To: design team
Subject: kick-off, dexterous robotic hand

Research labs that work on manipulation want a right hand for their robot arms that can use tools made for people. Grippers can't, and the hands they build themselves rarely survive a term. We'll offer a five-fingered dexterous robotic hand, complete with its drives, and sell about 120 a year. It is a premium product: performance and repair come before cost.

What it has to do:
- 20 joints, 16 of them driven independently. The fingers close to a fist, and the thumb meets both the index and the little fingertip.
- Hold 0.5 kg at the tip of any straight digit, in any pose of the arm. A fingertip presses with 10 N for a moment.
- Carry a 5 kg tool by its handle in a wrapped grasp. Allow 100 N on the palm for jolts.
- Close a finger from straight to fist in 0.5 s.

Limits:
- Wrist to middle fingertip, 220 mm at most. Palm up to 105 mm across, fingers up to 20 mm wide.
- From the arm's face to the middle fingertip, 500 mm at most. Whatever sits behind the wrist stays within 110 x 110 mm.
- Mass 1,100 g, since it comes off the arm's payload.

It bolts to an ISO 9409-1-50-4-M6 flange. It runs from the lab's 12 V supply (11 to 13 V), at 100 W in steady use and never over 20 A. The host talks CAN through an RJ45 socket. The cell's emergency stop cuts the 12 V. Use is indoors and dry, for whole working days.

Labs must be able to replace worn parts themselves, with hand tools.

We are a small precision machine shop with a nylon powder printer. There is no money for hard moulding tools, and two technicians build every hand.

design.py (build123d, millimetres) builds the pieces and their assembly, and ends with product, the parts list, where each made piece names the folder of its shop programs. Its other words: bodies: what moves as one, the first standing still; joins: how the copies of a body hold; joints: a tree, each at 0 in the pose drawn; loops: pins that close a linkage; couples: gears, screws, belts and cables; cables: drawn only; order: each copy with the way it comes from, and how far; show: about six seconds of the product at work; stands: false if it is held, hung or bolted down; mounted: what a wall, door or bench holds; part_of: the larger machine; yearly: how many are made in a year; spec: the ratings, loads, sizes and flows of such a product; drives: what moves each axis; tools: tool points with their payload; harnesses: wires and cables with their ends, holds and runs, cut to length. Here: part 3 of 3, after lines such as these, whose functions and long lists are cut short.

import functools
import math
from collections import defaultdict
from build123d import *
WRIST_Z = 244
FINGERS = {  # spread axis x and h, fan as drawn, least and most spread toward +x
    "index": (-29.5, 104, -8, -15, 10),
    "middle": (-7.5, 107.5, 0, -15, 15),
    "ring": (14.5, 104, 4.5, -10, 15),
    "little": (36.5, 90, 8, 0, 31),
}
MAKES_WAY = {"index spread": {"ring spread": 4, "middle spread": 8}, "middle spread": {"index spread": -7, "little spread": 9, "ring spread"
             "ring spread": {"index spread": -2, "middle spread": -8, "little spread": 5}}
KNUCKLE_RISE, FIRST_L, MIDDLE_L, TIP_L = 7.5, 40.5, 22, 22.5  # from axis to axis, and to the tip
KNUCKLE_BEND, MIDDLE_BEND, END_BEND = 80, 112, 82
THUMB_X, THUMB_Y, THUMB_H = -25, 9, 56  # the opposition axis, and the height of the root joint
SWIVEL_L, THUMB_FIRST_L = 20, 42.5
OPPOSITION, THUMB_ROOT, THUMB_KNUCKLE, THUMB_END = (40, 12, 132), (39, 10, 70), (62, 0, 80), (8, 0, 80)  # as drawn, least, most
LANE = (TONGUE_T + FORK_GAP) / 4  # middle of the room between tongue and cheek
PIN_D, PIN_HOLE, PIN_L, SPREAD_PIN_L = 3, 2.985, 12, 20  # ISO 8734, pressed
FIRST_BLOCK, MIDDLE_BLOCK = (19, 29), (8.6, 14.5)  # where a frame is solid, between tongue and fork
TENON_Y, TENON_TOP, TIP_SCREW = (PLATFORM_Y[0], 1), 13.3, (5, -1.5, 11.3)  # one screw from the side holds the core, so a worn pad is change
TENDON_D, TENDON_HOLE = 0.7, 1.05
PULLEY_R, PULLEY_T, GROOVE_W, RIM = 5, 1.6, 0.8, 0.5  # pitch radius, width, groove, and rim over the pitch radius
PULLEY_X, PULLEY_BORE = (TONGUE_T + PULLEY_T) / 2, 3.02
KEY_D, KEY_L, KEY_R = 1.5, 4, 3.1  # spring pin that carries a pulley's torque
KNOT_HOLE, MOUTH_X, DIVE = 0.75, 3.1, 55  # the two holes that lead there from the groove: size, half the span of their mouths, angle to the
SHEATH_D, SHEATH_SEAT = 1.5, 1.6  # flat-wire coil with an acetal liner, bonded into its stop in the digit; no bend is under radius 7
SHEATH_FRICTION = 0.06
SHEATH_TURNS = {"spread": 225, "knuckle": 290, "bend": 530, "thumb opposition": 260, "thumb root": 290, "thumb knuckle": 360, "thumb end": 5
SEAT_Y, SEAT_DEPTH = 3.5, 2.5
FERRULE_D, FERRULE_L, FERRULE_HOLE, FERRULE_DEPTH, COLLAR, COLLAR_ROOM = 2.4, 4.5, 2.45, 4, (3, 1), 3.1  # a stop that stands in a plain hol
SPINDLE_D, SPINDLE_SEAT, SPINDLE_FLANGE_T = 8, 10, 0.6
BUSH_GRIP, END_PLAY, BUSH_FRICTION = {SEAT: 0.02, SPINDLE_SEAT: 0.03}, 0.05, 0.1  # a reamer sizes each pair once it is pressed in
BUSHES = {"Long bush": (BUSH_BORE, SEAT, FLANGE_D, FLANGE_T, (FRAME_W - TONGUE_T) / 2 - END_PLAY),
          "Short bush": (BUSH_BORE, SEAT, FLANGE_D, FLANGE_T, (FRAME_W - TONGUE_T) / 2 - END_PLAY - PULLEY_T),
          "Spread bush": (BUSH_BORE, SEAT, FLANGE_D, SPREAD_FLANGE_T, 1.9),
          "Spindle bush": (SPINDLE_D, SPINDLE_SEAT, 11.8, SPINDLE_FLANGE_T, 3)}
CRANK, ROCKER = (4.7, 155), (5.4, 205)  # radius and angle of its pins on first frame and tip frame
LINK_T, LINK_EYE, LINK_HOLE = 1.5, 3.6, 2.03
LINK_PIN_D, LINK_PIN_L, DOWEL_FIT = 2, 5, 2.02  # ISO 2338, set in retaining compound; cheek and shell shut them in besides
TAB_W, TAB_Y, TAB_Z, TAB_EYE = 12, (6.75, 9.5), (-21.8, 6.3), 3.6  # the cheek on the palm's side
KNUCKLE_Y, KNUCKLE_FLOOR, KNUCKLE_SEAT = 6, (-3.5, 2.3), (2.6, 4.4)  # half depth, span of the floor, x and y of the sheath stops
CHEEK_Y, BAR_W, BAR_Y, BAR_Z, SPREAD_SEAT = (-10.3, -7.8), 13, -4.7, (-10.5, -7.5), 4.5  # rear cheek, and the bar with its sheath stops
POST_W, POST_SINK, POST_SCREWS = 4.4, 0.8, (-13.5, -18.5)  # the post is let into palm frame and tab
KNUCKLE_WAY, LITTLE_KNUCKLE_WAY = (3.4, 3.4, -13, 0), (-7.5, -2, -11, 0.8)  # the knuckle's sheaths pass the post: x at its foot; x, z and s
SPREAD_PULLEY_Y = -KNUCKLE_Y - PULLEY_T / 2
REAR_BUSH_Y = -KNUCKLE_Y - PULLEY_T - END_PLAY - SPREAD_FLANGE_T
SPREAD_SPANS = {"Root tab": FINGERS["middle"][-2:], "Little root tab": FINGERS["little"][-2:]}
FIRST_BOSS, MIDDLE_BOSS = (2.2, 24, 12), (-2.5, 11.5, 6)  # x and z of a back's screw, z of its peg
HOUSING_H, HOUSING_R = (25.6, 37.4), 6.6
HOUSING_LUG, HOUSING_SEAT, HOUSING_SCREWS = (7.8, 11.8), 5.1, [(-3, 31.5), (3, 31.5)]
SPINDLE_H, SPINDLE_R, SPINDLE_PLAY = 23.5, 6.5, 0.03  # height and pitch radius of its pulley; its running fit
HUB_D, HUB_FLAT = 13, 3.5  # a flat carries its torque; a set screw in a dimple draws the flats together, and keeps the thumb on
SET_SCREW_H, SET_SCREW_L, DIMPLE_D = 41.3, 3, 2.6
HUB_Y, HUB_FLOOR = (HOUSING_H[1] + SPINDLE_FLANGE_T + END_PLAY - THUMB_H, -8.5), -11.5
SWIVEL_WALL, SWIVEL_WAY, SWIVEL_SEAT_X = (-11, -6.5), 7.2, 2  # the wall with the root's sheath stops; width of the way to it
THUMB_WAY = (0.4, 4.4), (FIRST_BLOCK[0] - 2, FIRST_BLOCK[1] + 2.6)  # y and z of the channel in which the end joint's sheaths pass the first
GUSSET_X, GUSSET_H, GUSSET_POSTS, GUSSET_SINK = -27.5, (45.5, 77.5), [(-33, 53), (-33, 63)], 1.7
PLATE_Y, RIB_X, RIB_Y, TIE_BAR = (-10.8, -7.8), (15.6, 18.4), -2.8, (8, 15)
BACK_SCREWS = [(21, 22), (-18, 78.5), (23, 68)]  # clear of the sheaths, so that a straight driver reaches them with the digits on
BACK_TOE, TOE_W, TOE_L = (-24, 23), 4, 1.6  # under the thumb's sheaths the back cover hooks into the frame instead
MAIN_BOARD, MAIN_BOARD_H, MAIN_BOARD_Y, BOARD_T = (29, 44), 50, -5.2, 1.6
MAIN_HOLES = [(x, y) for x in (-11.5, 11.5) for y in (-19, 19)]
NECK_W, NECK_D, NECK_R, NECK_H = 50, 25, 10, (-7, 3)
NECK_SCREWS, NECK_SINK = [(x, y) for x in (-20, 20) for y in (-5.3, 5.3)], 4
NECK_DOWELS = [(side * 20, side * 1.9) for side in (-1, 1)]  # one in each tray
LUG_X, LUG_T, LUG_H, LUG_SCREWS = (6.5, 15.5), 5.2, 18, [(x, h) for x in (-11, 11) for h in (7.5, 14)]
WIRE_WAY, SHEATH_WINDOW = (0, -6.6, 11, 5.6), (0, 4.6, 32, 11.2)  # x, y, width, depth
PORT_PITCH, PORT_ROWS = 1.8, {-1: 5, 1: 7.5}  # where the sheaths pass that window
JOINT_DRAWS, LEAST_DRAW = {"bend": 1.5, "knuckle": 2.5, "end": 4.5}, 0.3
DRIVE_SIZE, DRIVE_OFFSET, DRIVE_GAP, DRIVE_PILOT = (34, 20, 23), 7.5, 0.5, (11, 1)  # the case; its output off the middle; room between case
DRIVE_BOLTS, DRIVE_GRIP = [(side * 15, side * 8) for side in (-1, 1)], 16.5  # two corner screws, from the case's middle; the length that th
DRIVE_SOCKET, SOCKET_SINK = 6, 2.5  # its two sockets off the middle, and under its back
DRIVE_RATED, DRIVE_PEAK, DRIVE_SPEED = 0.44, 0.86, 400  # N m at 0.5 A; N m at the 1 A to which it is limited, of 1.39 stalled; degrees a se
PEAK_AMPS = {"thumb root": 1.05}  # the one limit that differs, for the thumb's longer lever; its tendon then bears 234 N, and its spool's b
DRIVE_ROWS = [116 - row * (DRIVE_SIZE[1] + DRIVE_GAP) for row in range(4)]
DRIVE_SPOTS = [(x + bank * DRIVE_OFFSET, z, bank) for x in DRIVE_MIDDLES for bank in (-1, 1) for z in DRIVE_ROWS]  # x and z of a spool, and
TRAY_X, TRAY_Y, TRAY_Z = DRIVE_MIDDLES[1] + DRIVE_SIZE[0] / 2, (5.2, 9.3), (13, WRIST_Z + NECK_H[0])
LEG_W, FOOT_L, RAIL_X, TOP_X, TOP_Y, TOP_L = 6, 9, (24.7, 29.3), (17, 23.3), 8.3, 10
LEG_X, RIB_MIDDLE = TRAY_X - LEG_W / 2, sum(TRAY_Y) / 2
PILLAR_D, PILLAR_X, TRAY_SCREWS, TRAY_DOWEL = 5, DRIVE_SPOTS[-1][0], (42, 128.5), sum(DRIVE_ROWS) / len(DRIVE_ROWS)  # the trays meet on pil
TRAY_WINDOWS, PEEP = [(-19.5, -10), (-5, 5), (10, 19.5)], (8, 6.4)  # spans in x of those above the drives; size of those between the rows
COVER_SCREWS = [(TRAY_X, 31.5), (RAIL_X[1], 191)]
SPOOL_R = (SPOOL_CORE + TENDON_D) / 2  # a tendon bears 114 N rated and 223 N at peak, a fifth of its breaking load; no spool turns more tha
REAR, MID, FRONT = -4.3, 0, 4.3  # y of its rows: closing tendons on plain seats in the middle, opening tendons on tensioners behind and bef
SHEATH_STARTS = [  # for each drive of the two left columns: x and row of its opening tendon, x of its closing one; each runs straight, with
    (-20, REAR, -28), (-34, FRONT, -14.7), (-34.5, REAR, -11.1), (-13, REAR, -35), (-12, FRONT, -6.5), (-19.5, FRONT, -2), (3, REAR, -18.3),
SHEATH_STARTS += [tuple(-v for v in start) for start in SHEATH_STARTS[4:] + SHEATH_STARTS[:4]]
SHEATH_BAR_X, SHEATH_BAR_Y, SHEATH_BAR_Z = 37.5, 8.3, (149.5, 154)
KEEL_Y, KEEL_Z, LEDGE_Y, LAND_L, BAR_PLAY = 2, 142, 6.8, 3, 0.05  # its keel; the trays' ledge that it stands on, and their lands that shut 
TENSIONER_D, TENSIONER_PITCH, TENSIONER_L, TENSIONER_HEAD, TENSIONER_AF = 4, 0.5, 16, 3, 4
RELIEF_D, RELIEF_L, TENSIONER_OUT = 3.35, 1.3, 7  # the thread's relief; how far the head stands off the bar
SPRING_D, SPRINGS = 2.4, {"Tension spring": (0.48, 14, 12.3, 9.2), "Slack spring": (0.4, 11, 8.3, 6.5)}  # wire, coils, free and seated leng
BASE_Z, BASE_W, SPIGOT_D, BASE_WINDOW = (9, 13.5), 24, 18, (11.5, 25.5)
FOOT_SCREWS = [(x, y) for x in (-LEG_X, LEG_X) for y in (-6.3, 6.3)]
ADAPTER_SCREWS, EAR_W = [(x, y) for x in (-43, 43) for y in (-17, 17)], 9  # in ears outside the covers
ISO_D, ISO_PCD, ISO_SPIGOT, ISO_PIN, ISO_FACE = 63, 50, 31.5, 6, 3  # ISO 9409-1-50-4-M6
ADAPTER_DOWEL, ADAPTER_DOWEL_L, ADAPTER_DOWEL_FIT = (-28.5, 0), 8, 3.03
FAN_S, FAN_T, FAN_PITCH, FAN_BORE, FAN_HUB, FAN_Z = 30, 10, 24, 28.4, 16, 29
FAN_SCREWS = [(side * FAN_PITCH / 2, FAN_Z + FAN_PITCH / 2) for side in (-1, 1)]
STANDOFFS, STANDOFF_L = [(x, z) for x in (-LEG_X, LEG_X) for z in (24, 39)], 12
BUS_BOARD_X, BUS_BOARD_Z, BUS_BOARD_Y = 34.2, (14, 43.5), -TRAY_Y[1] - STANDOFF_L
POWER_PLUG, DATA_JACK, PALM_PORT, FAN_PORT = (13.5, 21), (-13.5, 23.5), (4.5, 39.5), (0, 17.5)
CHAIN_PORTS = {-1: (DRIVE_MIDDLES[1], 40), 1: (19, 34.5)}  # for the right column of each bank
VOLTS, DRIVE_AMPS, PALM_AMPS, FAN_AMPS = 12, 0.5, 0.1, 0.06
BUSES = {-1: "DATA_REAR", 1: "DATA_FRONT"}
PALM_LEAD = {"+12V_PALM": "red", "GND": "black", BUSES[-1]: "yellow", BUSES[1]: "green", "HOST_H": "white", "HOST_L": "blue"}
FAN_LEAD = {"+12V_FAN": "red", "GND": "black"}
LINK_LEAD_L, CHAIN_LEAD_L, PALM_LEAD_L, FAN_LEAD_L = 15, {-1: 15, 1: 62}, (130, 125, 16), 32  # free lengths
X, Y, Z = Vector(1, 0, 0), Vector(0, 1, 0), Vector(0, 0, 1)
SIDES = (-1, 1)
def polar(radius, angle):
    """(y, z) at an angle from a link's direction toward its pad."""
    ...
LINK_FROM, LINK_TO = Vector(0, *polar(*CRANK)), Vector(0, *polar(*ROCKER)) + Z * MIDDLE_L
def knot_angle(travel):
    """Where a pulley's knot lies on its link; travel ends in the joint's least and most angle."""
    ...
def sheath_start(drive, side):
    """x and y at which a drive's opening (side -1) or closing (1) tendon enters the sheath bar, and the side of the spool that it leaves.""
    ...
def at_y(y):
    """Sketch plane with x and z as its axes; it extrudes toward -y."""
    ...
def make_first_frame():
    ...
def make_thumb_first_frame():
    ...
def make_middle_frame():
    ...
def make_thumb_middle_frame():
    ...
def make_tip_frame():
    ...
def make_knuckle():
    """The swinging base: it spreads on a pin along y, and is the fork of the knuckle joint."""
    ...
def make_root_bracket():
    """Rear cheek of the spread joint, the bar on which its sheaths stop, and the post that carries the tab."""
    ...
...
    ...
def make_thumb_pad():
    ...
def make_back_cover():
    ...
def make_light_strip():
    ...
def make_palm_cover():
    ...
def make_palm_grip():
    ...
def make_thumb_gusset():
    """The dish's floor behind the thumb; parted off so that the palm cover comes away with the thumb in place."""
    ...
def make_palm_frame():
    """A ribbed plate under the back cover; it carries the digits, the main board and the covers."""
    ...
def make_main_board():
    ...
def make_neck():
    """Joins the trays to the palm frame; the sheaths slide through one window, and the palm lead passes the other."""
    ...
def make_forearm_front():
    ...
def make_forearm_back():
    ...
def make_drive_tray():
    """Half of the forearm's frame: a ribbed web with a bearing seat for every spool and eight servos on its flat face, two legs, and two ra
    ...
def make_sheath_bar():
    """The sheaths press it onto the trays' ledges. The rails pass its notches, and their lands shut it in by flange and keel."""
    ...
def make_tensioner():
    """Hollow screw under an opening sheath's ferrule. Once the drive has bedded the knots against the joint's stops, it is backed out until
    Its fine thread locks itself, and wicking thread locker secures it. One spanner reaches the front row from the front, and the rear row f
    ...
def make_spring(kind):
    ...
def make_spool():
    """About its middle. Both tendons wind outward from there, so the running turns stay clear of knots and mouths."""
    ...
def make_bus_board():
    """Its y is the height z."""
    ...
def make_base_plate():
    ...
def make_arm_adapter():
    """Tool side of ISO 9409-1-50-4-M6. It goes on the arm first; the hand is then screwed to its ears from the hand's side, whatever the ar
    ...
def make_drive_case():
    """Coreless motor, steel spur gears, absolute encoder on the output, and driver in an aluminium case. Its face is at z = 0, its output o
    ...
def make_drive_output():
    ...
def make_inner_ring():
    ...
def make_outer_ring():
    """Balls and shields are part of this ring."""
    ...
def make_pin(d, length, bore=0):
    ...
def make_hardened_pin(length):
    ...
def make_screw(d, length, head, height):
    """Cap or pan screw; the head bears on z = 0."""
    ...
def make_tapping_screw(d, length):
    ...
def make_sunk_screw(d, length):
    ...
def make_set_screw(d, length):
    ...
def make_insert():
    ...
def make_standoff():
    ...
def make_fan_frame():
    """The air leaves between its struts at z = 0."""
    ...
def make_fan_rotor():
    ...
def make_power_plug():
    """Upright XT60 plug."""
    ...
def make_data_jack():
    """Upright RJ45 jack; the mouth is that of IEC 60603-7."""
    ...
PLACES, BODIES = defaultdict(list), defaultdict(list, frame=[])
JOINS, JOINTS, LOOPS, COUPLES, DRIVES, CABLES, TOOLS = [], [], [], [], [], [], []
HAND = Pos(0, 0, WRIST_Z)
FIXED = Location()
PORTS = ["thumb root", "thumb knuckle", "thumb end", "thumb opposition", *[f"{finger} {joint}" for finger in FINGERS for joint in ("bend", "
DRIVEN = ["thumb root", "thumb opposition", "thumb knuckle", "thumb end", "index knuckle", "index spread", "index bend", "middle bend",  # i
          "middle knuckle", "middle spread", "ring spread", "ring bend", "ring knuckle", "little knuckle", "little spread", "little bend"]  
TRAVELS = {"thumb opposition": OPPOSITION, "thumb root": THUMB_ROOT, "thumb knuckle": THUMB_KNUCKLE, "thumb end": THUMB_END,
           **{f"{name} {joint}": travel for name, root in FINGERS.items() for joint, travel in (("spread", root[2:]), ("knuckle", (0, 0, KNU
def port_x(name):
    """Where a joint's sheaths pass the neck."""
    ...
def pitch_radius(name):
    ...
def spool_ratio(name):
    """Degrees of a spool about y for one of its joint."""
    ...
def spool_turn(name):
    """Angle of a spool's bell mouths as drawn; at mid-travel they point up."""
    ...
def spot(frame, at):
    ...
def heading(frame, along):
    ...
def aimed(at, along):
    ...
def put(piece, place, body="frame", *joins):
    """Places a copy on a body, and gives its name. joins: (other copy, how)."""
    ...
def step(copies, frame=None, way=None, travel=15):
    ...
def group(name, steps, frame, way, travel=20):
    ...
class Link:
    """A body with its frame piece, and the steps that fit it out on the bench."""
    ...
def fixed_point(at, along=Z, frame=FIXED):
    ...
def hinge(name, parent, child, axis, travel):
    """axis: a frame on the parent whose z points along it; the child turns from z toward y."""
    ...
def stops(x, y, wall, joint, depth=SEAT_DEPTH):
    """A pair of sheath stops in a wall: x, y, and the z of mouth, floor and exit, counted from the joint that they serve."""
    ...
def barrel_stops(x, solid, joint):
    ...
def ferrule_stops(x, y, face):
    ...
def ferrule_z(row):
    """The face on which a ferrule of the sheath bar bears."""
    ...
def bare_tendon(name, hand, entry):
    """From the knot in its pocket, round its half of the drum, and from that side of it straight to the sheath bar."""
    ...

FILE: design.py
def bow(top, port, draw, way):
    """A sheath's points from its ferrule to the neck, with that much length to spare. One that starts outside the rails passes between them, and bows inward."""
    chord = port - top
    if abs(top.X) > RAIL_X[0]:
        way = (chord.cross(Y).normalized() * math.copysign(1, top.X) - Y * math.copysign(0.15, top.Y)).normalized()
    crest = top + chord / 2 + way * 2 * math.sqrt(chord.length * draw) / math.pi
    return [fixed_point(top), fixed_point(crest, chord), fixed_point(port, port - crest + Z * chord.Z / 4)]


def tendon_joint(name, parent, child, axis, lane, seat, route, knot=None, slack=False, journal=PIN_D):
    """A driven joint with its two tendons: side 1 closes it, side -1 opens it.
    lane: x of the pulley. seat: the sheath stops. route(side): the sheath's way from the neck to there."""
    drive, travel, radius = DRIVEN.index(name), TRAVELS[name], pitch_radius(name)
    hinge(name, parent, child, axis, travel)
    ratio, turns = radius / SPOOL_R, math.radians(SHEATH_TURNS.get(name) or SHEATH_TURNS[name.split()[1]])
    gain = ratio * math.exp(-SHEATH_FRICTION * turns) * (1 - BUSH_FRICTION * journal / 2 / radius)
    COUPLES.append({"follows": f"{name} spool", "drive": name, "ratio": round(spool_ratio(name), 3), "cable": True})
    DRIVES.append({"joint": name, "by": [f"Drive case-{drive + 1}", f"Drive output-{drive + 1}"], "rated": round(DRIVE_RATED * gain, 2),
                   "peak": round(DRIVE_PEAK * PEAK_AMPS.get(name, 1) * gain, 2), "speed": round(DRIVE_SPEED / ratio)})
    x, y, mouth, floor, leave = seat
    for side in SIDES:
        u, v, hand = sheath_start(drive, side)
        bare = bare_tendon(name, hand, Vector(u, v, KEEL_Z if v == MID else ferrule_z(v) - TENSIONER_HEAD - TENSIONER_L))
        top, port = Vector(u, v, ferrule_z(v) + COLLAR[1]), Vector(port_x(name), PORT_ROWS[side] - 2 * slack, WRIST_Z + sum(NECK_H) / 2)
        *seated, free = [[parent.body, spot(axis, (x, side * y, z)), heading(axis, Z)] for z in (mouth, floor, leave)]
        sheath = [fixed_point(top - Z * FERRULE_DEPTH), *bow(top, port, (JOINT_DRAWS[name.split()[1]] if slack else LEAST_DRAW) + TENSIONER_OUT * (side < 0), -Y if slack else Y), *route(side), *seated]
        pocket = (knot_angle(travel) if knot is None else knot) + travel[0]
        touch = side * math.degrees(math.atan2(y, leave) - math.acos(radius / math.hypot(y, leave)))  # where it runs onto the pulley
        dive = pocket + side * mouth_angle(radius)
        shares = ((parent, 0), (parent, 0.2), (child, 0.8), (child, 1)) if abs(dive - touch) > 10 else ((child, 1),)
        laid = [(link.body, touch + share * (dive - touch)) for link, share in shares]
        wrap = [[body, spot(axis, (lane, *polar(radius, angle))), heading(axis, (0, *polar(1, angle - side * 90)))] for body, angle in laid]
        at, along = knot_holes(radius)[side > 0]
        at, turned = at + along * (MOUTH_X - RIM), axis * Rot(-pocket, 0, 0)
        end = [child.body, spot(turned, (lane, at.X, at.Y)), heading(turned, (0, along.X, along.Y))]
        CABLES.append({"d": TENDON_D, "finish": "#77797d plastic", "through": [*bare, *sheath, free, *wrap, end]})
        CABLES.append({"d": SHEATH_D, "finish": "blackened steel", "through": sheath})


def past_pin(link, x, reach, angle):
    """A sheath's point beside a link's own joint, at reach from the pin (positive on the pad side); it heads at that angle to the link."""
    return link.point((x, *polar(reach, 90 + angle)), (0, *polar(1, angle)))


def outer_segments(digit, first, length, root_travel, travel):
    """Middle and tip segment on a first one, all with their pulleys, bushes and sheath stops."""
    thumb = digit == "thumb"
    middle = Link("Thumb middle frame" if thumb else "Middle frame", first.place * Pos(0, 0, length) * Rot(-travel[0], 0, 0), f"{digit} middle segment")
    tip = Link("Tip frame", middle.place * Pos(0, 0, MIDDLE_L) * Rot(-THUMB_END[0] if thumb else 0, 0, 0), f"{digit} tip")
    first.pulley(1, root_travel)
    first.fork(length, -1)
    first.barrels(-PULLEY_X, FIRST_BLOCK)
    first.steps += first.back("Thumb back" if thumb else "First back", FIRST_BOSS)
    middle.pulley(-1, travel)
    middle.fork(MIDDLE_L, int(thumb))
    if thumb:
        middle.barrels(PULLEY_X, MIDDLE_BLOCK)
        tip.pulley(1, THUMB_END)
    return middle, tip


def pad_steps(kind, tip):
    """The steps that screw a padded core onto a pinned tip frame."""
    core = put(f"{kind} core", tip.place, tip.body)
    pad = put(f"{kind} pad", tip.place, tip.body, (core, "overmould"))
    TOOLS.append({"on": pad, "at": spot(tip.place, (0, 3.7 if kind == "Thumb" else 4.4, 17)), "payload_kg": 0.5})
    return [*group(f"{tip.body} pad", [step(core), {"put": [pad], "in_place": "poured"}], tip.place, Z, 20),
            step(put("Tip screw", tip.place * aimed(TIP_SCREW, X), tip.body), tip.place, X, 10)]


def shell_step(piece, link):
    return step(put(piece, link.place, link.body, (link.name, "snap")), link.place, Y, 14)


def gripped_shell(link):
    """The steps that snap on a first shell with its grip face."""
    shell = put("First shell", link.place, link.body, (link.name, "snap"))
    grip = put("Finger grip", link.place, link.body, (shell, "glue"))
    return group(f"{link.body} shell", [step(shell), step(grip, link.place, Y)], link.place, Y, 14)


def finger(name):
    """The steps that build one finger on its root bracket."""
    x, h, fan, *_ = FINGERS[name]
    root = HAND * Pos(x, 0, h)
    bracket, tab = Link("Root bracket", root, "frame"), Link("Little root tab" if name == "little" else "Root tab", root, "frame")
    knuckle = Link("Knuckle", root * Rot(0, fan, 0), f"{name} base")
    first = Link("First frame", knuckle.place * Pos(0, 0, KNUCKLE_RISE), f"{name} first segment")
    middle, tip = outer_segments(name, first, FIRST_L, (0, 0, KNUCKLE_BEND), (0, 0, MIDDLE_BEND))
    bracket.bush("Spread bush", (0, REAR_BUSH_Y, 0), Y)
    for side in SIDES:
        bracket.ferrule((side * SPREAD_SEAT, SPREAD_PULLEY_Y, BAR_Z[0]))
    tab.bush("Spread bush", (0, TAB_Y[0], 0), -Y)
    knuckle.fork(KNUCKLE_RISE, 1)
    pulley = knuckle.fit("Pulley", Location(Plane((0, SPREAD_PULLEY_Y, 0), -X, Y)), -Y)
    JOINS.append([knuckle.fit("Drive pin", aimed((-KEY_R, SPREAD_PULLEY_Y - PULLEY_T / 2, 0), Y), -Y, "press"), pulley, "press"])

    rod = put("Coupling link", middle.place * Location(Plane(LINK_FROM + X * (LANE + LINK_T / 2), LINK_TO - LINK_FROM, -X)), f"{name} link")
    tip.fit("Link pin", aimed((LANE + LINK_T / 2, *polar(*ROCKER)), -X), X, "glue")
    crank = put("Link pin", middle.place * aimed(LINK_FROM + X * (LANE - LINK_T / 2), X), first.body, (first.name, "glue"))

    def through_palm(joint, side, u, v):
        start = port_x(f"{name} {joint}")
        level = SHEATH_D * ("spread", "bend", "knuckle").index(joint) + (3 if side > 0 else -1.5)
        between = max(0.55 * start + 0.45 * (x + u), -16)
        return [fixed_point((between, level, 50), (x + u - start, -3, 60), HAND), bracket.point((u, 0.8 * v, -21), (0, 0.4 * v, 12))]

    def to_knuckle(side):
        """The little finger spreads far outward, so its sheaths pass inside the post, and swing away from it."""
        foot, head, z, lean = LITTLE_KNUCKLE_WAY if name == "little" else KNUCKLE_WAY
        return [*through_palm("knuckle", side, foot, side * SEAT_Y), bracket.point((head, side * SEAT_Y, z), (lean, 0, 1))]

    tendon_joint(f"{name} spread", bracket, knuckle, root * Rot(0, 0, -90), -SPREAD_PULLEY_Y, ferrule_stops(-SPREAD_PULLEY_Y, SPREAD_SEAT, BAR_Z[0]),
                 lambda side: through_palm("spread", side, side * SPREAD_SEAT, SPREAD_PULLEY_Y), 0)
    tendon_joint(f"{name} knuckle", knuckle, first, first.place, PULLEY_X, stops(*KNUCKLE_SEAT, KNUCKLE_FLOOR, KNUCKLE_RISE), to_knuckle)
    tendon_joint(f"{name} bend", first, middle, middle.place, -PULLEY_X, barrel_stops(-PULLEY_X, FIRST_BLOCK, FIRST_L),
                 lambda side: [*through_palm("bend", side, -3.3, 0.8 * side), bracket.point((-3.3, 0.8 * side, -13)),
                               knuckle.point((-LANE, 0.8 * side, -1.5), (0, 1, 6)), past_pin(first, -LANE, 3.85 + 0.78 * side, 21),
                               first.point((-PULLEY_X, side * SEAT_Y, FIRST_BLOCK[0] + 1))], slack=True)
    hinge(f"{name} end", middle, tip, tip.place, (0, 0, END_BEND))
    JOINTS.append({"name": f"{name} link", "type": "hinge", "on": first.body, "moves": f"{name} link", "at": spot(middle.place, LINK_FROM + X * LANE), "axis": heading(middle.place, -X)})
    LOOPS.append({"between": [f"{name} link", tip.body], "at": spot(middle.place, LINK_TO + X * LANE), "axis": heading(middle.place, -X)})

    # Tip and first segment come in from the sides on which the link passes the long bushes.
    return [*middle.steps, *group(f"{name} tip", [*tip.steps, step(rod, tip.place, X)], tip.place, Y), tip.pin(),
            *group(f"{name} first segment", first.steps, first.place, (0, -1, -1)), middle.pin(), step(crank, first.place, X),
            *middle.back("Middle back", MIDDLE_BOSS), *pad_steps("Tip", tip), *group(f"{name} base", knuckle.steps, first.place, -Z), first.pin(),
            *group(f"{name} bracket", bracket.steps, root, -Y), knuckle.pin("Spread pin", (0, CHEEK_Y[0], 0), Y),
            *group(f"{name} tab", tab.steps, root, Y), step([put("Tab screw", root * aimed((0, TAB_Y[1], z), Y)) for z in POST_SCREWS], root, Y),
            shell_step("Middle shell", middle), *gripped_shell(first)]


def thumb():
    """The steps that build the thumb on its housing."""
    upright = HAND * Pos(THUMB_X, THUMB_Y, 0)
    turned = upright * Rot(0, 0, -OPPOSITION[0])
    housing = Link("Thumb housing", upright, "frame")
    swivel = Link("Thumb swivel", turned * Location(Plane((-SWIVEL_L, 0, THUMB_H), -Y, -X)), "thumb base")
    first = Link("Thumb first frame", swivel.place * Rot(-THUMB_ROOT[0], 0, 0), "thumb first segment")
    middle, tip = outer_segments("thumb", first, THUMB_FIRST_L, THUMB_ROOT, THUMB_KNUCKLE)
    swivel.fork(0, 1)
    for side in SIDES:
        swivel.ferrule((SWIVEL_SEAT_X, side * SEAT_Y, SWIVEL_WALL[0]))
    for h, out in zip(HOUSING_H, (-Z, Z)):
        housing.bush("Spindle bush", (0, 0, h), out)
    spindle = put("Thumb spindle", turned * Pos(0, 0, SPINDLE_H), swivel.body)
    set_screw = put("Set screw", swivel.place * aimed((0, SET_SCREW_H - THUMB_H, -SWIVEL_L - HUB_D / 2), -Z), swivel.body)

    def up_spindle(angle):
        """The six sheaths lie in a ring, which bends as one into the spindle's flared mouth."""
        across, out = polar(SHEATH_SEAT, angle)
        ring = Rot(0, 0, -OPPOSITION[0]) * Pos(-out, -across, 0)
        return [fixed_point((0, 0, 0), Z, upright * Pos(4.9, -2.1, SPINDLE_H - 7.5) * Rot(-15, -36, 0) * ring),
                fixed_point((0, 0, SPINDLE_H + 2.5), Z, upright * ring), swivel.point((across, HUB_FLOOR - 1, out - SWIVEL_L), Y)]

    def past_root(angle, lane, x, reach):
        return [*up_spindle(angle), swivel.point((lane, 0.9 * reach - 3.6, sum(SWIVEL_WALL) / 2), (0, 1, 1.7)), past_pin(first, x, reach, -THUMB_ROOT[0] / 2)]

    def to_end_joint(side):
        """Over the root's tongue, along the channel, and past the knuckle's bush: the closing sheath cuts the corner, the opening one goes round."""
        level = sum(THUMB_WAY[0]) / 2 + 0.8 * side
        channel = [first.point((LANE, level + 0.25, z)) for z in (FIRST_BLOCK[0] + 2, FIRST_BLOCK[1] + 3 * side)]
        around = [first.point((LANE, -2, THUMB_FIRST_L - 8.5), (0, -1, 1.3)), past_pin(middle, LANE, -3.2, -THUMB_KNUCKLE[0] / 2)] if side < 0 else []
        return [*past_root(-60 - 90 * side, -1, 0.1, 7.3 + 0.8 * side), first.point((LANE, level + 3.2, 10), (0.15, -0.3, 1)), *channel, *around]

    tendon_joint("thumb opposition", housing, swivel, upright * Location(Plane((0, 0, SPINDLE_H), Z, -X)), 0,
                 stops(0, HOUSING_SEAT, (-HOUSING_LUG[1], -HOUSING_LUG[0]), 0),
                 lambda side: [housing.point((HOUSING_LUG[1] + 9, 2.1 * side - 3, SPINDLE_H - 8.3 + side), (0, 0.4 * (1 + side), 1))], journal=SPINDLE_D)
    tendon_joint("thumb root", swivel, first, swivel.place, PULLEY_X, ferrule_stops(SWIVEL_SEAT_X, SEAT_Y, SWIVEL_WALL[0]), lambda side: up_spindle(120 + 30 * side))
    tendon_joint("thumb knuckle", first, middle, first.place * Pos(0, 0, THUMB_FIRST_L), -PULLEY_X, barrel_stops(-PULLEY_X, FIRST_BLOCK, THUMB_FIRST_L),
                 lambda side: past_root(-60 - 30 * side, -LANE, -LANE, 3.9 + 0.78 * side), slack=True)
    tendon_joint("thumb end", middle, tip, middle.place * Pos(0, 0, MIDDLE_L), PULLEY_X, barrel_stops(PULLEY_X, MIDDLE_BLOCK, MIDDLE_L), to_end_joint, slack=True)

    return [*middle.steps, *middle.back("Middle back", MIDDLE_BOSS), *group("thumb tip", tip.steps, tip.place, Z), tip.pin(), *pad_steps("Thumb", tip), shell_step("Middle shell", middle),
            *group("thumb first segment", [*first.steps, *group("thumb swivel", swivel.steps, swivel.place, -Z), first.pin(), shell_step("Thumb shell", first)], first.place, -Z),
            middle.pin(), *group("thumb housing", housing.steps, upright, -Z), step(spindle, upright, -Z, 25), step(set_screw, swivel.place, -Z)]


def bearing(name, side, outer_joins=(), inner_joins=()):
    """Both rings of a spool's bearing in the tray on that side."""
    x, z, _ = DRIVE_SPOTS[DRIVEN.index(name)]
    seat = aimed((x, side * TRAY_Y[0], z), Y * side)
    return [put("Bearing outer ring", seat, "frame", *outer_joins), put("Bearing inner ring", seat, f"{name} spool", *inner_joins)]

def drive_bank():
    """The steps that close the trays over the sheath bar, and fit spools, servos, fan and bus board."""
    rear, front = trays = [Link("Drive tray", Rot(0, 0, turn), "frame") for turn in (180, 0)]
    for name, (*_, bank) in zip(DRIVEN, DRIVE_SPOTS):
        far = trays[bank < 0]
        far.steps.append(step(bearing(name, -bank, [(far.name, "glue")]), FIXED, Y * bank))
    for side in SIDES:
        rear.fit("Tray dowel", aimed((side * PILLAR_X, -4, TRAY_DOWEL), Y), -Y, "glue")
    bar = Link("Sheath bar", FIXED, "frame")
    seats = [[Pos(x, row, ferrule_z(row)) for x, row, _ in (sheath_start(drive, side) for drive in range(len(DRIVEN)))] for side in SIDES]
    bar.steps.append(step([put("Tensioner", seat * Pos(0, 0, -TENSIONER_HEAD)) for seat in seats[0]], FIXED, Z, 20))
    for spring, row in zip(SPRINGS, seats):
        bar.steps += [step([put(spring, seat * Pos(0, 0, -FERRULE_L - SPRINGS[spring][-1])) for seat in row], FIXED, Z, 25), step([put("Ferrule", seat) for seat in row], FIXED, Z, 20)]
    steps = [*rear.steps, *group("sheath bar", bar.steps, FIXED, Y), *group("front tray", front.steps, FIXED, Y),
             *[step([put("Tray screw", tray.place * aimed((PILLAR_X, TRAY_Y[1], z), Y)) for z in TRAY_SCREWS], tray.place, Y, 20) for tray in trays]]
    servos = []
    for name, (x, z, bank) in zip(DRIVEN, DRIVE_SPOTS):
        body, face = f"{name} spool", Location(Plane((x, bank * TRAY_Y[1], z), X * bank, -Y * bank))
        turned = face * Rot(0, 0, -bank * spool_turn(name))
        spool = put("Spool", turned * Pos(0, 0, TRAY_Y[1]), body)
        steps += group(body, [step(spool), step(bearing(name, bank, inner_joins=[(spool, "press")]), face, -Z)], face, -Z, 22)
        servos += [step([put("Drive case", face), put("Drive output", turned, body)], face, -Z, 25),
                   step([put("Drive screw", face * aimed((u - DRIVE_OFFSET, v, -DRIVE_GRIP), -Z)) for u, v in DRIVE_BOLTS], face, -Z, 30)]
        JOINTS.append({"name": body, "type": "hinge", "on": "frame", "moves": body, "at": [x, 0, z], "axis": [0, 1, 0]})
    face = Location(Plane((0, TRAY_Y[1], FAN_Z), X, Y))
    JOINTS.append({"name": "fan", "type": "hinge", "on": "frame", "moves": "fan", "at": spot(face, (0, 0, 0)), "axis": [0, 1, 0]})
    steps += [step([put("Standoff", at_y(-TRAY_Y[1]).location * Pos(x, z)) for x, z in STANDOFFS], FIXED, -Y), step([put("Fan frame", face), put("Fan rotor", face, "fan")], FIXED, Y),
              step([put("Fan screw", aimed((x, TRAY_Y[1] + FAN_T, z), Y)) for x, z in FAN_SCREWS], FIXED, Y)]
    board = Link("Bus board", at_y(BUS_BOARD_Y).location, "frame")
    board.fit("Power plug", Pos(*POWER_PLUG, BOARD_T), Z, "solder")
    board.fit("Data jack", Pos(*DATA_JACK, BOARD_T), Z, "solder")
    return [*steps, *group("bus board", board.steps, FIXED, -Y), step([put("Board screw", board.place * Pos(x, z, BOARD_T)) for x, z in STANDOFFS], FIXED, -Y), *servos]


def whole_hand():
    base = Link("Base plate", FIXED, "frame")
    base.fit("Adapter dowel", aimed((*ADAPTER_DOWEL, TRAY_Z[0]), -Z), -Z, "press")
    steps = [*drive_bank(), *group("base plate", base.steps, FIXED, -Z), step([put("Foot screw", aimed((*at, BASE_Z[0]), -Z)) for at in FOOT_SCREWS], FIXED, -Z),
             step([put("Neck dowel", Pos(*at, TRAY_Z[1] - 3), "frame", (f"Drive tray-{k}", "glue")) for k, at in enumerate(NECK_DOWELS, 1)], FIXED, Z),
             step(put("Neck", HAND), HAND, Z), step([put("Neck screw", HAND * Pos(*at, NECK_H[1] - NECK_SINK)) for at in NECK_SCREWS], HAND, Z)]
    palm = Link("Palm frame", HAND, "frame")
    board = at_y(MAIN_BOARD_Y).location * Pos(0, MAIN_BOARD_H)
    palm.fit("Main board", board, Y)
    for at in MAIN_HOLES:
        palm.fit("Board screw", board * aimed(at, -Z), Y)
    palm.fit("Thumb gusset", FIXED, Y)
    for x, h in GUSSET_POSTS:
        palm.fit("Gusset screw", aimed((x, PLATE_Y[0] + GUSSET_SINK, h), -Y), -Y)
    steps += [*group("palm frame", palm.steps, HAND, -Y), step([put("Frame screw", HAND * aimed((x, PLATE_Y[0], h), -Y)) for x, h in LUG_SCREWS], HAND, -Y)]
    for name, (x, h, *_) in FINGERS.items():
        steps += [*group(f"{name} finger", finger(name), HAND, Y), step([put("Finger screw", HAND * aimed((x, PLATE_Y[0], h + z), -Y)) for z in POST_SCREWS], HAND, -Y)]
    steps += [*group("thumb", thumb(), HAND, Y, 25), step([put("Frame screw", HAND * aimed((THUMB_X + x, PLATE_Y[0], h), -Y)) for x, h in HOUSING_SCREWS], HAND, -Y)]
    back = Link("Back cover", HAND, "frame")
    back.fit("Light strip", FIXED, Y, "glue")
    for x, h in BACK_SCREWS:
        back.fit("Insert", aimed((x, PLATE_Y[0], h), Y), Y, "press")  # melted in
    front = Link("Palm cover", HAND, "frame")
    front.fit("Palm grip", FIXED, Y, "glue")
    JOINS.append([front.name, palm.name, "snap"])
    steps += [{"group": "back cover", "steps": back.steps}, {"put": ["@back cover"], "path": [[0, 0, -TOE_L - 0.2], [0, -20, 0]]},
              step([put("Cover screw", HAND * aimed((x, PLATE_Y[1], h), Y)) for x, h in BACK_SCREWS], HAND, Y, 30),
              {"group": "palm cover", "steps": front.steps}, {"put": ["@palm cover"], "path": [[0, 27, 0], [110, 0, 0]]}]
    for piece, side in (("Forearm back", -1), ("Forearm front", 1)):
        steps.append(step(put(piece, FIXED), FIXED, Y * side, 45))
        steps += [step([put("Forearm screw", aimed((way * (x + 2), side * RIB_MIDDLE, z), X * way)) for x, z in COVER_SCREWS], FIXED, X * way) for way in SIDES]
    return [*steps, step(put("Arm adapter", FIXED), FIXED, -Z), step([put("Adapter screw", Pos(*at, BASE_Z[1])) for at in ADAPTER_SCREWS], FIXED, Z)]


def wires(lead, far_end, amps, gauge=28):
    return [[net, f"bus.{pin}", f"{far_end}.{pin}", f"AWG{gauge} {colour} PTFE", amps if pin < 3 else 0.02] for pin, (net, colour) in enumerate(lead.items(), 1)]


def chain_nets(chain):
    return {"GND": "black", f"+12V_{chain + 1}": "red", BUSES[DRIVE_SPOTS[chain * len(DRIVE_ROWS)][2]]: "white"}


def drive_socket(drive, side):
    """A servo's lower (side -1) or upper (1) socket; both are joined inside it."""
    x, z, bank = DRIVE_SPOTS[drive]
    return {"on": f"Drive case-{drive + 1}", "by": "JST EH 3", "at": [x - bank * DRIVE_OFFSET, bank * (TRAY_Y[1] + DRIVE_SIZE[2] - SOCKET_SINK), z + side * DRIVE_SOCKET],
            "out": [0, bank, 0], "row": [-bank, 0, 0], "keyed": "each lead reaches only its own socket"}


def drive_lead(drive):
    """To a servo from the one below it; to the lowest of a column from the bus board."""
    (chain, row), bank, socket = divmod(drive, len(DRIVE_ROWS)), DRIVE_SPOTS[drive][2], drive_socket(drive, -1)
    if row < len(DRIVE_ROWS) - 1:
        source, way = drive_socket(drive + 1, 1), [LINK_LEAD_L]
    else:
        source, (x, z) = {"board": "Bus board-1", "ref": f"J{11 + chain}", "keyed": socket["keyed"]}, CHAIN_PORTS[bank]
        way = [CHAIN_LEAD_L[bank], *[[math.copysign(x, socket["at"][0]), TRAY_Y[1] + FAN_T, z]] * (bank > 0)]
    return {"name": f"{DRIVEN[drive].capitalize()} drive lead", "after": f"Drive screw-{len(DRIVEN) * len(DRIVE_BOLTS)}", "ends": {"bus": source, "drive": socket},
            "runs": [{"via": ["bus", *way, "drive"], "cover": "bonded"}], "wires": wires(chain_nets(chain), "drive", (row + 1) * DRIVE_AMPS, 22)}


def fan_lead():
    """The fan's own wires, between the trays' legs to the bus board's inner face."""
    return {"name": "Fan lead", "after": f"Board screw-{len(STANDOFFS)}",
            "ends": {"bus": {"board": "Bus board-1", "ref": "J4"},
                     "fan": {"on": "Fan frame-1", "by": "lead", "at": [FAN_S / 2 - 1, TRAY_Y[1], FAN_Z - 8], "out": [0, -1, 0], "row": [0, 0, 1], "pitch": 1}},
            "runs": [{"via": ["fan", FAN_LEAD_L, "bus"], "cover": "twisted"}], "wires": wires(FAN_LEAD, "fan", FAN_AMPS)}


def palm_lead():
    """From the bus board over the rear servos and through the neck to the main board, tied to a strut of the tray and to the bar of the palm frame."""
    (x, y, *_), strut = WIRE_WAY, (TRAY_WINDOWS[1][1] + TRAY_WINDOWS[2][0]) / 2
    over = [[strut, -TRAY_Y[1] - DRIVE_SIZE[2] - 2, z] for z in reversed(DRIVE_ROWS)]
    return {"name": "Palm lead", "after": f"Frame screw-{len(LUG_SCREWS)}",
            "ends": {"bus": {"board": "Bus board-1", "ref": "J3"}, "palm": {"board": "Main board-1", "ref": "J1"}},
            "holds": {"strut": {"tie": "Drive tray-1", "at": [strut, -TRAY_Y[1] - 1.4, KEEL_Z - 1], "along": [0, 0, 1]},
                      "bar": {"tie": "Palm frame-1", "at": [x, y + 0.2, WRIST_Z + sum(TIE_BAR) / 2], "along": [0, 0, 1]}},
            "runs": [{"via": ["bus", PALM_LEAD_L[0], *over, "strut", PALM_LEAD_L[1], [x, -21, (SHEATH_BAR_Z[1] + TRAY_Z[1]) / 2], [x, y, WRIST_Z + NECK_H[0]], "bar"], "cover": "twisted"}, ["bar", PALM_LEAD_L[2], "palm"]],
            "wires": wires(PALM_LEAD, "palm", PALM_AMPS)}


ORDER = whole_hand()
for joint in JOINTS:  # a finger swings fully toward its neighbour once that has made way
    if joint["name"] in MAKES_WAY:
        joint["after"] = MAKES_WAY[joint["name"]]

if __name__ == "__main__":

    def copies(piece, shape):
        return [place * shape for place in PLACES[piece]]

    assembly = Compound(children=[
        *copies("Drive tray", make_drive_tray()),  # Drive tray
        *copies("Spool", make_spool()),  # Spool
        *copies("Sheath bar", make_sheath_bar()),  # Sheath bar
        *copies("Bus board", make_bus_board()),  # Bus board
        *copies("Base plate", make_base_plate()),  # Base plate
        *copies("Arm adapter", make_arm_adapter()),  # Arm adapter
        *copies("Forearm back", make_forearm_back()),  # Forearm back
        *copies("Forearm front", make_forearm_front()),  # Forearm front
        *copies("Neck", make_neck()),  # Neck
        *copies("Tensioner", make_tensioner()),  # Tensioner
        *copies("Tension spring", make_spring("Tension spring")),  # Tension spring
        *copies("Slack spring", make_spring("Slack spring")),  # Slack spring
        *copies("Ferrule", make_ferrule()),  # Ferrule
        *copies("Sheath stop", make_sheath_stop()),  # Sheath stop
        *copies("Long bush", make_bush("Long bush")),  # Long bush
        *copies("Short bush", make_bush("Short bush")),  # Short bush
        *copies("Spread bush", make_bush("Spread bush")),  # Spread bush
        *copies("Spindle bush", make_bush("Spindle bush")),  # Spindle bush
        *copies("Palm frame", make_palm_frame()),  # Palm frame
        *copies("Main board", make_main_board()),  # Main board
        *copies("Back cover", make_back_cover()),  # Back cover
        *copies("Light strip", make_light_strip()),  # Light strip
        *copies("Palm cover", make_palm_cover()),  # Palm cover
        *copies("Palm grip", make_palm_grip()),  # Palm grip
        *copies("Thumb gusset", make_thumb_gusset()),  # Thumb gusset
        *copies("Root bracket", make_root_bracket()),  # Root bracket
        *copies("Root tab", make_root_tab("Root tab")),  # Root tab
        *copies("Little root tab", make_root_tab("Little root tab")),  # Little root tab
        *copies("Knuckle", make_knuckle()),  # Knuckle
        *copies("First frame", make_first_frame()),  # First frame
        *copies("Middle frame", make_middle_frame()),  # Middle frame
        *copies("Tip frame", make_tip_frame()),  # Tip frame
        *copies("Coupling link", make_coupling_link()),  # Coupling link
        *copies("Pulley", make_pulley()),  # Pulley
        *copies("Thumb housing", make_thumb_housing()),  # Thumb housing
        *copies("Thumb spindle", make_thumb_spindle()),  # Thumb spindle
        *copies("Thumb swivel", make_thumb_swivel()),  # Thumb swivel
        *copies("Thumb first frame", make_thumb_first_frame()),  # Thumb first frame
        *copies("Thumb middle frame", make_thumb_middle_frame()),  # Thumb middle frame
        *copies("First back", make_first_back()),  # First back
        *copies("Middle back", make_middle_back()),  # Middle back
        *copies("Thumb back", make_thumb_back()),  # Thumb back
        *copies("First shell", make_first_shell()),  # First shell
        *copies("Middle shell", make_middle_shell()),  # Middle shell
        *copies("Thumb shell", make_thumb_shell()),  # Thumb shell
        *copies("Finger grip", make_finger_grip()),  # Finger grip
        *copies("Tip core", make_tip_core()),  # Tip core
        *copies("Tip pad", make_tip_pad()),  # Tip pad
        *copies("Thumb core", make_thumb_core()),  # Thumb core
        *copies("Thumb pad", make_thumb_pad()),  # Thumb pad
        *copies("Drive case", make_drive_case()),  # Drive case
        *copies("Drive output", make_drive_output()),  # Drive output
        *copies("Standoff", make_standoff()),  # Standoff
        *copies("Fan frame", make_fan_frame()),  # Fan frame
        *copies("Fan rotor", make_fan_rotor()),  # Fan rotor
        *copies("Power plug", make_power_plug()),  # Power plug
        *copies("Data jack", make_data_jack()),  # Data jack
        *copies("Bearing outer ring", make_outer_ring()),  # Bearing outer ring
        *copies("Bearing inner ring", make_inner_ring()),  # Bearing inner ring
        *copies("Joint pin", make_hardened_pin(PIN_L)),  # Joint pin
        *copies("Spread pin", make_hardened_pin(SPREAD_PIN_L)),  # Spread pin
        *copies("Drive pin", make_pin(KEY_D, KEY_L, 0.9)),  # Drive pin
        *copies("Link pin", make_pin(LINK_PIN_D, LINK_PIN_L)),  # Link pin
        *copies("Neck dowel", make_pin(2, 6)),  # Neck dowel
        *copies("Adapter dowel", make_pin(PIN_D, ADAPTER_DOWEL_L)),  # Adapter dowel
        *copies("Tray dowel", make_pin(2, 8)),  # Tray dowel
        *copies("Drive screw", make_screw(2, 20, 3.8, 2)),  # Drive screw
        *copies("Tray screw", make_screw(2, 16, 3.8, 2)),  # Tray screw
        *copies("Set screw", make_set_screw(2.5, SET_SCREW_L)),  # Set screw
        *copies("Fan screw", make_screw(3, 14, 5.6, 2.4)),  # Fan screw
        *copies("Board screw", make_screw(2, 4, 4, 1.6)),  # Board screw
        *copies("Forearm screw", make_screw(2, 6, 3.8, 2)),  # Forearm screw
        *copies("Finger screw", make_screw(2, 6, 3.8, 2)),  # Finger screw
        *copies("Neck screw", make_screw(3, 12, 5.5, 3)),  # Neck screw
        *copies("Adapter screw", make_screw(3, 10, 5.5, 3)),  # Adapter screw
        *copies("Tab screw", make_sunk_screw(2, 6)),  # Tab screw
        *copies("Frame screw", make_sunk_screw(2.5, 8)),  # Frame screw
        *copies("Foot screw", make_sunk_screw(3, 10)),  # Foot screw
        *copies("Tip screw", make_screw(1.6, 6, 3, 1.6)),  # Tip screw
        *copies("Back screw", make_tapping_screw(1.6, 6)),  # Back screw
        *copies("Insert", make_insert()),  # Insert
        *copies("Cover screw", make_screw(2, 6, 4, 1.6)),  # Cover screw
        *copies("Gusset screw", make_tapping_screw(2.2, 6.5)),  # Gusset screw
    ])


def made(material, finish, *names, **more):
    return {name: {"folder": name.lower().replace(" ", "_"), "material": material, "finish": finish, **more} for name in names}


def thread(d, pitch, start, end, male=False):
    return {"male": male, "d": d, "pitch": pitch, "from": start, "to": end}


def pose(thumb_angles, **fingers):
    """Thumb: opposition, root, knuckle, end; a finger: spread, knuckle, bend."""
    move = {joint: angle - travel[0] for (joint, travel), angle in zip(TRAVELS.items(), thumb_angles)}
    for name, (_, _, fan, *_) in FINGERS.items():
        spread, knuckle, bend = fingers.get(name, (fan, 0, 0))
        move |= {f"{name} spread": spread - fan, f"{name} knuckle": knuckle, f"{name} bend": bend}
    return move


FIST = {"index": (-3, 78, 108), "middle": (0, 78, 108), "ring": (2, 78, 108), "little": (4, 78, 108)}
GREY, DARK, BLACK, WHITE = "#2c2d30 anodised aluminium", "#141416 anodised aluminium", "#111113 plastic", "#e6e7e9 paint"
BRONZE = "#2c2d30 blackened bronze"
SERVO = "serial bus servo 34 x 20 x 23 (Feetech HL-3915 type), coreless motor, 320:1 steel gearbox, absolute encoder, 12 V, 0.44 N m rated at 0.5 A, 1.39 N m stalled"
FAN = "axial fan 30 x 30 x 10, 12 V 0.7 W, 8 m3/h"
BALL_BEARING = "ball bearing MR117ZZ 7 x 11 x 3"

product = {
    "name": "Five-finger tendon-driven dexterous robot hand",
    "yearly": 120,
    "pieces": {
        **made("aluminium 7075-T6", GREY, "First frame", "Thumb first frame", "Middle frame", "Thumb middle frame", "Tip frame"),
        **made("aluminium 7075-T6", GREY, "Knuckle", "Root bracket", *SPREAD_SPANS, "Pulley", "Thumb housing", "Sheath stop", "Spool"),
        **made("aluminium 7075-T6", GREY, "Sheath bar", threads=[thread(TENSIONER_D, TENSIONER_PITCH, *[[x, y, z] for z in SHEATH_BAR_Z]) for x, y, _ in SHEATH_STARTS]),
        **made("aluminium 7075-T6", DARK, "Thumb swivel", "Neck"),
        **made("aluminium 6061-T6", DARK, "Palm frame"),
        **made("aluminium 6061-T6", "anodised aluminium", "Drive tray", "Base plate", "Arm adapter"),
        **made("stainless steel 420", "stainless steel", "Thumb spindle"),
        **made("aluminium 7075-T6", "anodised aluminium", "Tensioner", threads=[thread(TENSIONER_D, TENSIONER_PITCH, [0, 0, -RELIEF_L], [0, 0, -TENSIONER_L], True)]),
        **made("phosphor bronze", BRONZE, *BUSHES),
        **made("brass C360", "brass", "Ferrule"),
        **made("phosphor bronze", BRONZE, "Coupling link"),  # hard-rolled strip
        **made("spring steel", "oiled spring steel", *SPRINGS),
        **made("PA12", WHITE, "First back", "Middle back", "Thumb back", inside=BLACK),  # black powder, painted outside only
        **made("PA12", WHITE, "Back cover", "Forearm back", "Forearm front"),
        **made("PA12", BLACK, "First shell", "Middle shell", "Thumb shell", "Tip core", "Thumb core", "Palm cover", "Thumb gusset"),
        **made("silicone", "#e6e7e9 plastic", "Tip pad", "Thumb pad"),
        **made("TPU", BLACK, "Palm grip", "Finger grip"),  # cut from soft sheet
        **made("resin", "#7fd8f7 plastic", "Light strip"),
        **made("FR4", "green plastic", "Main board", "Bus board"),
        "Drive case": {"bought": SERVO, "material": "aluminium", "finish": DARK, "grams": 34.8},
        "Drive output": {"bought": SERVO, "material": "steel", "finish": "steel", "grams": 1},
        "Bearing outer ring": {"bought": BALL_BEARING, "material": "bearing steel", "finish": "steel", "grams": 0.46},
        "Bearing inner ring": {"bought": BALL_BEARING, "material": "bearing steel", "finish": "steel", "grams": 0.25},
        "Joint pin": {"bought": "hardened dowel pin 3 m6 x 12, steel, ISO 8734", "material": "hardened steel, 60 HRC", "finish": "blackened steel", "grams": 0.67},
        "Spread pin": {"bought": "hardened dowel pin 3 m6 x 20, steel, ISO 8734", "material": "hardened steel, 60 HRC", "finish": "blackened steel", "grams": 1.1},
        "Drive pin": {"bought": "slotted spring pin ISO 8752 1.5 x 4, heavy duty, 1.58 kN", "material": "spring steel", "finish": "oiled spring steel", "grams": 0.033},
        "Link pin": {"bought": "ISO2338 2x5"},
        "Neck dowel": {"bought": "ISO2338 2x6"},
        "Adapter dowel": {"bought": "ISO2338 3x8"},
        "Fan frame": {"bought": FAN, "material": "PBT", "finish": "black plastic", "grams": 4.8},
        "Fan rotor": {"bought": FAN, "material": "PBT", "finish": "black plastic", "grams": 3.2},
        "Standoff": {"bought": "male-female hexagon standoff M2 x 12 + 3, 4 across flats, aluminium", "material": "aluminium", "finish": "aluminium", "grams": 0.45,
                     "threads": [thread(2, 0.4, [0, 0, -0.6], [0, 0, -3], True), thread(2, 0.4, [0, 0, STANDOFF_L], [0, 0, STANDOFF_L - 3.5])]},
        "Power plug": {"bought": "XT60 power connector, upright board plug, 12 V supply inlet, 30 A", "material": "PA6", "finish": "yellow plastic", "grams": 3.3},
        "Data jack": {"bought": "RJ45 socket 8P8C, upright, for CAN to CiA 303-1", "material": "PBT", "finish": "black plastic", "grams": 3.2},
        "Tray dowel": {"bought": "ISO2338 2x8"},
        "Drive screw": {"bought": "ISO4762 M2x20"},
        "Tray screw": {"bought": "ISO4762 M2x16"},
        "Set screw": {"bought": "ISO4026 M2.5x3"},
        "Fan screw": {"bought": "ISO7045 M3x14"},
        "Board screw": {"bought": "ISO7045 M2x4"},
        "Forearm screw": {"bought": "ISO4762 M2x6 12.9"},
        "Finger screw": {"bought": "ISO4762 M2x6 12.9"},
        "Neck screw": {"bought": "ISO4762 M3x12"},
        "Adapter screw": {"bought": "ISO4762 M3x10"},
        "Tab screw": {"bought": "ISO10642 M2x6"},
        "Frame screw": {"bought": "ISO10642 M2.5x8"},
        "Foot screw": {"bought": "ISO10642 M3x10"},
        "Tip screw": {"bought": "ISO4762 M1.6x6", "finish": "blackened steel"},
        "Back screw": {"bought": "TAPPING 1.6x6"},
        "Insert": {"bought": "INSERT M2x3"},
        "Cover screw": {"bought": "ISO7045 M2x6"},
        "Gusset screw": {"bought": "TAPPING 2.2x6.5"},
    },
    "bodies": dict(BODIES),
    "joins": JOINS,
    "joints": JOINTS,
    "loops": LOOPS,
    "couples": COUPLES,
    "drives": DRIVES,
    "tools": TOOLS,
    # Supply: 12 V (11 to 13 V, 20 A adapter) at the XT60 plug; 15 A fuse and clamp diode on the bus board. It draws 8.2 A at rated load, 16 A for a moment at peak.
    # The host's emergency stop cuts this 12 V; the drives have no brakes.
    # Each of the 16 servos (motor, encoder, temperature sensor and driver in one case): 0.5 A, 1 A peak (1.05 A at the thumb's root), by its drive lead (12 V and serial data). A chain of four lies behind a 2.6 A PTC.
    # Main board: 12 V, 0.1 A behind a 0.5 A PTC, by the palm lead; its converter gives 3.3 V, 0.2 A to controller, clock, CAN transceiver and three status lights. It is the master of each bank's serial bus.
    # Fan: 12 V, 0.06 A behind a 0.2 A PTC, by its own lead. A servo that holds its rated torque loses 2 W: ten of them in a grasp run about 30 K over the room, all sixteen about 45 K.
    # The host's CAN comes from the RJ45 jack through the palm lead. "cables" are the 32 tendons (braided line, 110 kg) and their sheaths.
    "cables": CABLES,
    "harnesses": [*[drive_lead(drive) for drive in range(len(DRIVEN))], fan_lead(), palm_lead()],
    "order": ORDER,
    "show": [
        {"light": True, "seconds": 0.3},
        {"move": pose((12, 10, 0, 0), index=(-15, 0, 0), middle=(-3, 0, 0), ring=(11, 0, 0), little=(29, 0, 0)), "seconds": 0.8},
        {"move": pose((85, 47.5, 12, 0), index=(-5, 64, 22), middle=(2, 18, 14), ring=(6, 10, 8), little=(12, 4, 4)), "seconds": 1},
        {"move": pose((100, 28, 8, 0), middle=(0, 25, 15), ring=(3, 25, 15), little=(6, 25, 15)), "seconds": 0.5},
        {"move": pose((132, 20, 15, 7), ring=(2, 20, 15), little=(3, 70.6, 26)), "seconds": 0.7},
        {"move": pose((60, 10, 0, 0)), "seconds": 0.6},
        {"move": pose((60, 10, 10, 20), **FIST), "seconds": 1},
        {"move": pose((88, 34, 54, 50), **FIST), "seconds": 0.6},
        {"move": pose((45, 10, 10, 10), index=(-5, 60, 90), middle=(0, 60, 90), ring=(3, 60, 90), little=(6, 60, 90)), "seconds": 0.5},
        {"move": pose([travel[0] for travel in (OPPOSITION, THUMB_ROOT, THUMB_KNUCKLE, THUMB_END)]), "seconds": 0.8},
    ],
    "stands": False,
    "mounted": ["Arm adapter-1"],
    "part_of": "robot arm",
    "spec": {
        "grams": 1100,
        "volts": VOLTS,
        "watts": 100,
        "mates": [["Arm adapter-1", f"PCD {ISO_PCD}"]],
        "loads": [{"on": TOOLS[1]["on"], "newtons": 10, "way": [0, -1, 0], "at": TOOLS[1]["at"]},  # peak force of a fingertip
                  {"on": "Palm cover-1", "newtons": 100, "way": [0, -1, -0.25], "at": [10, 15.6, WRIST_Z + 62]}],  # a handle of 5 kg in a power grasp
    },
}
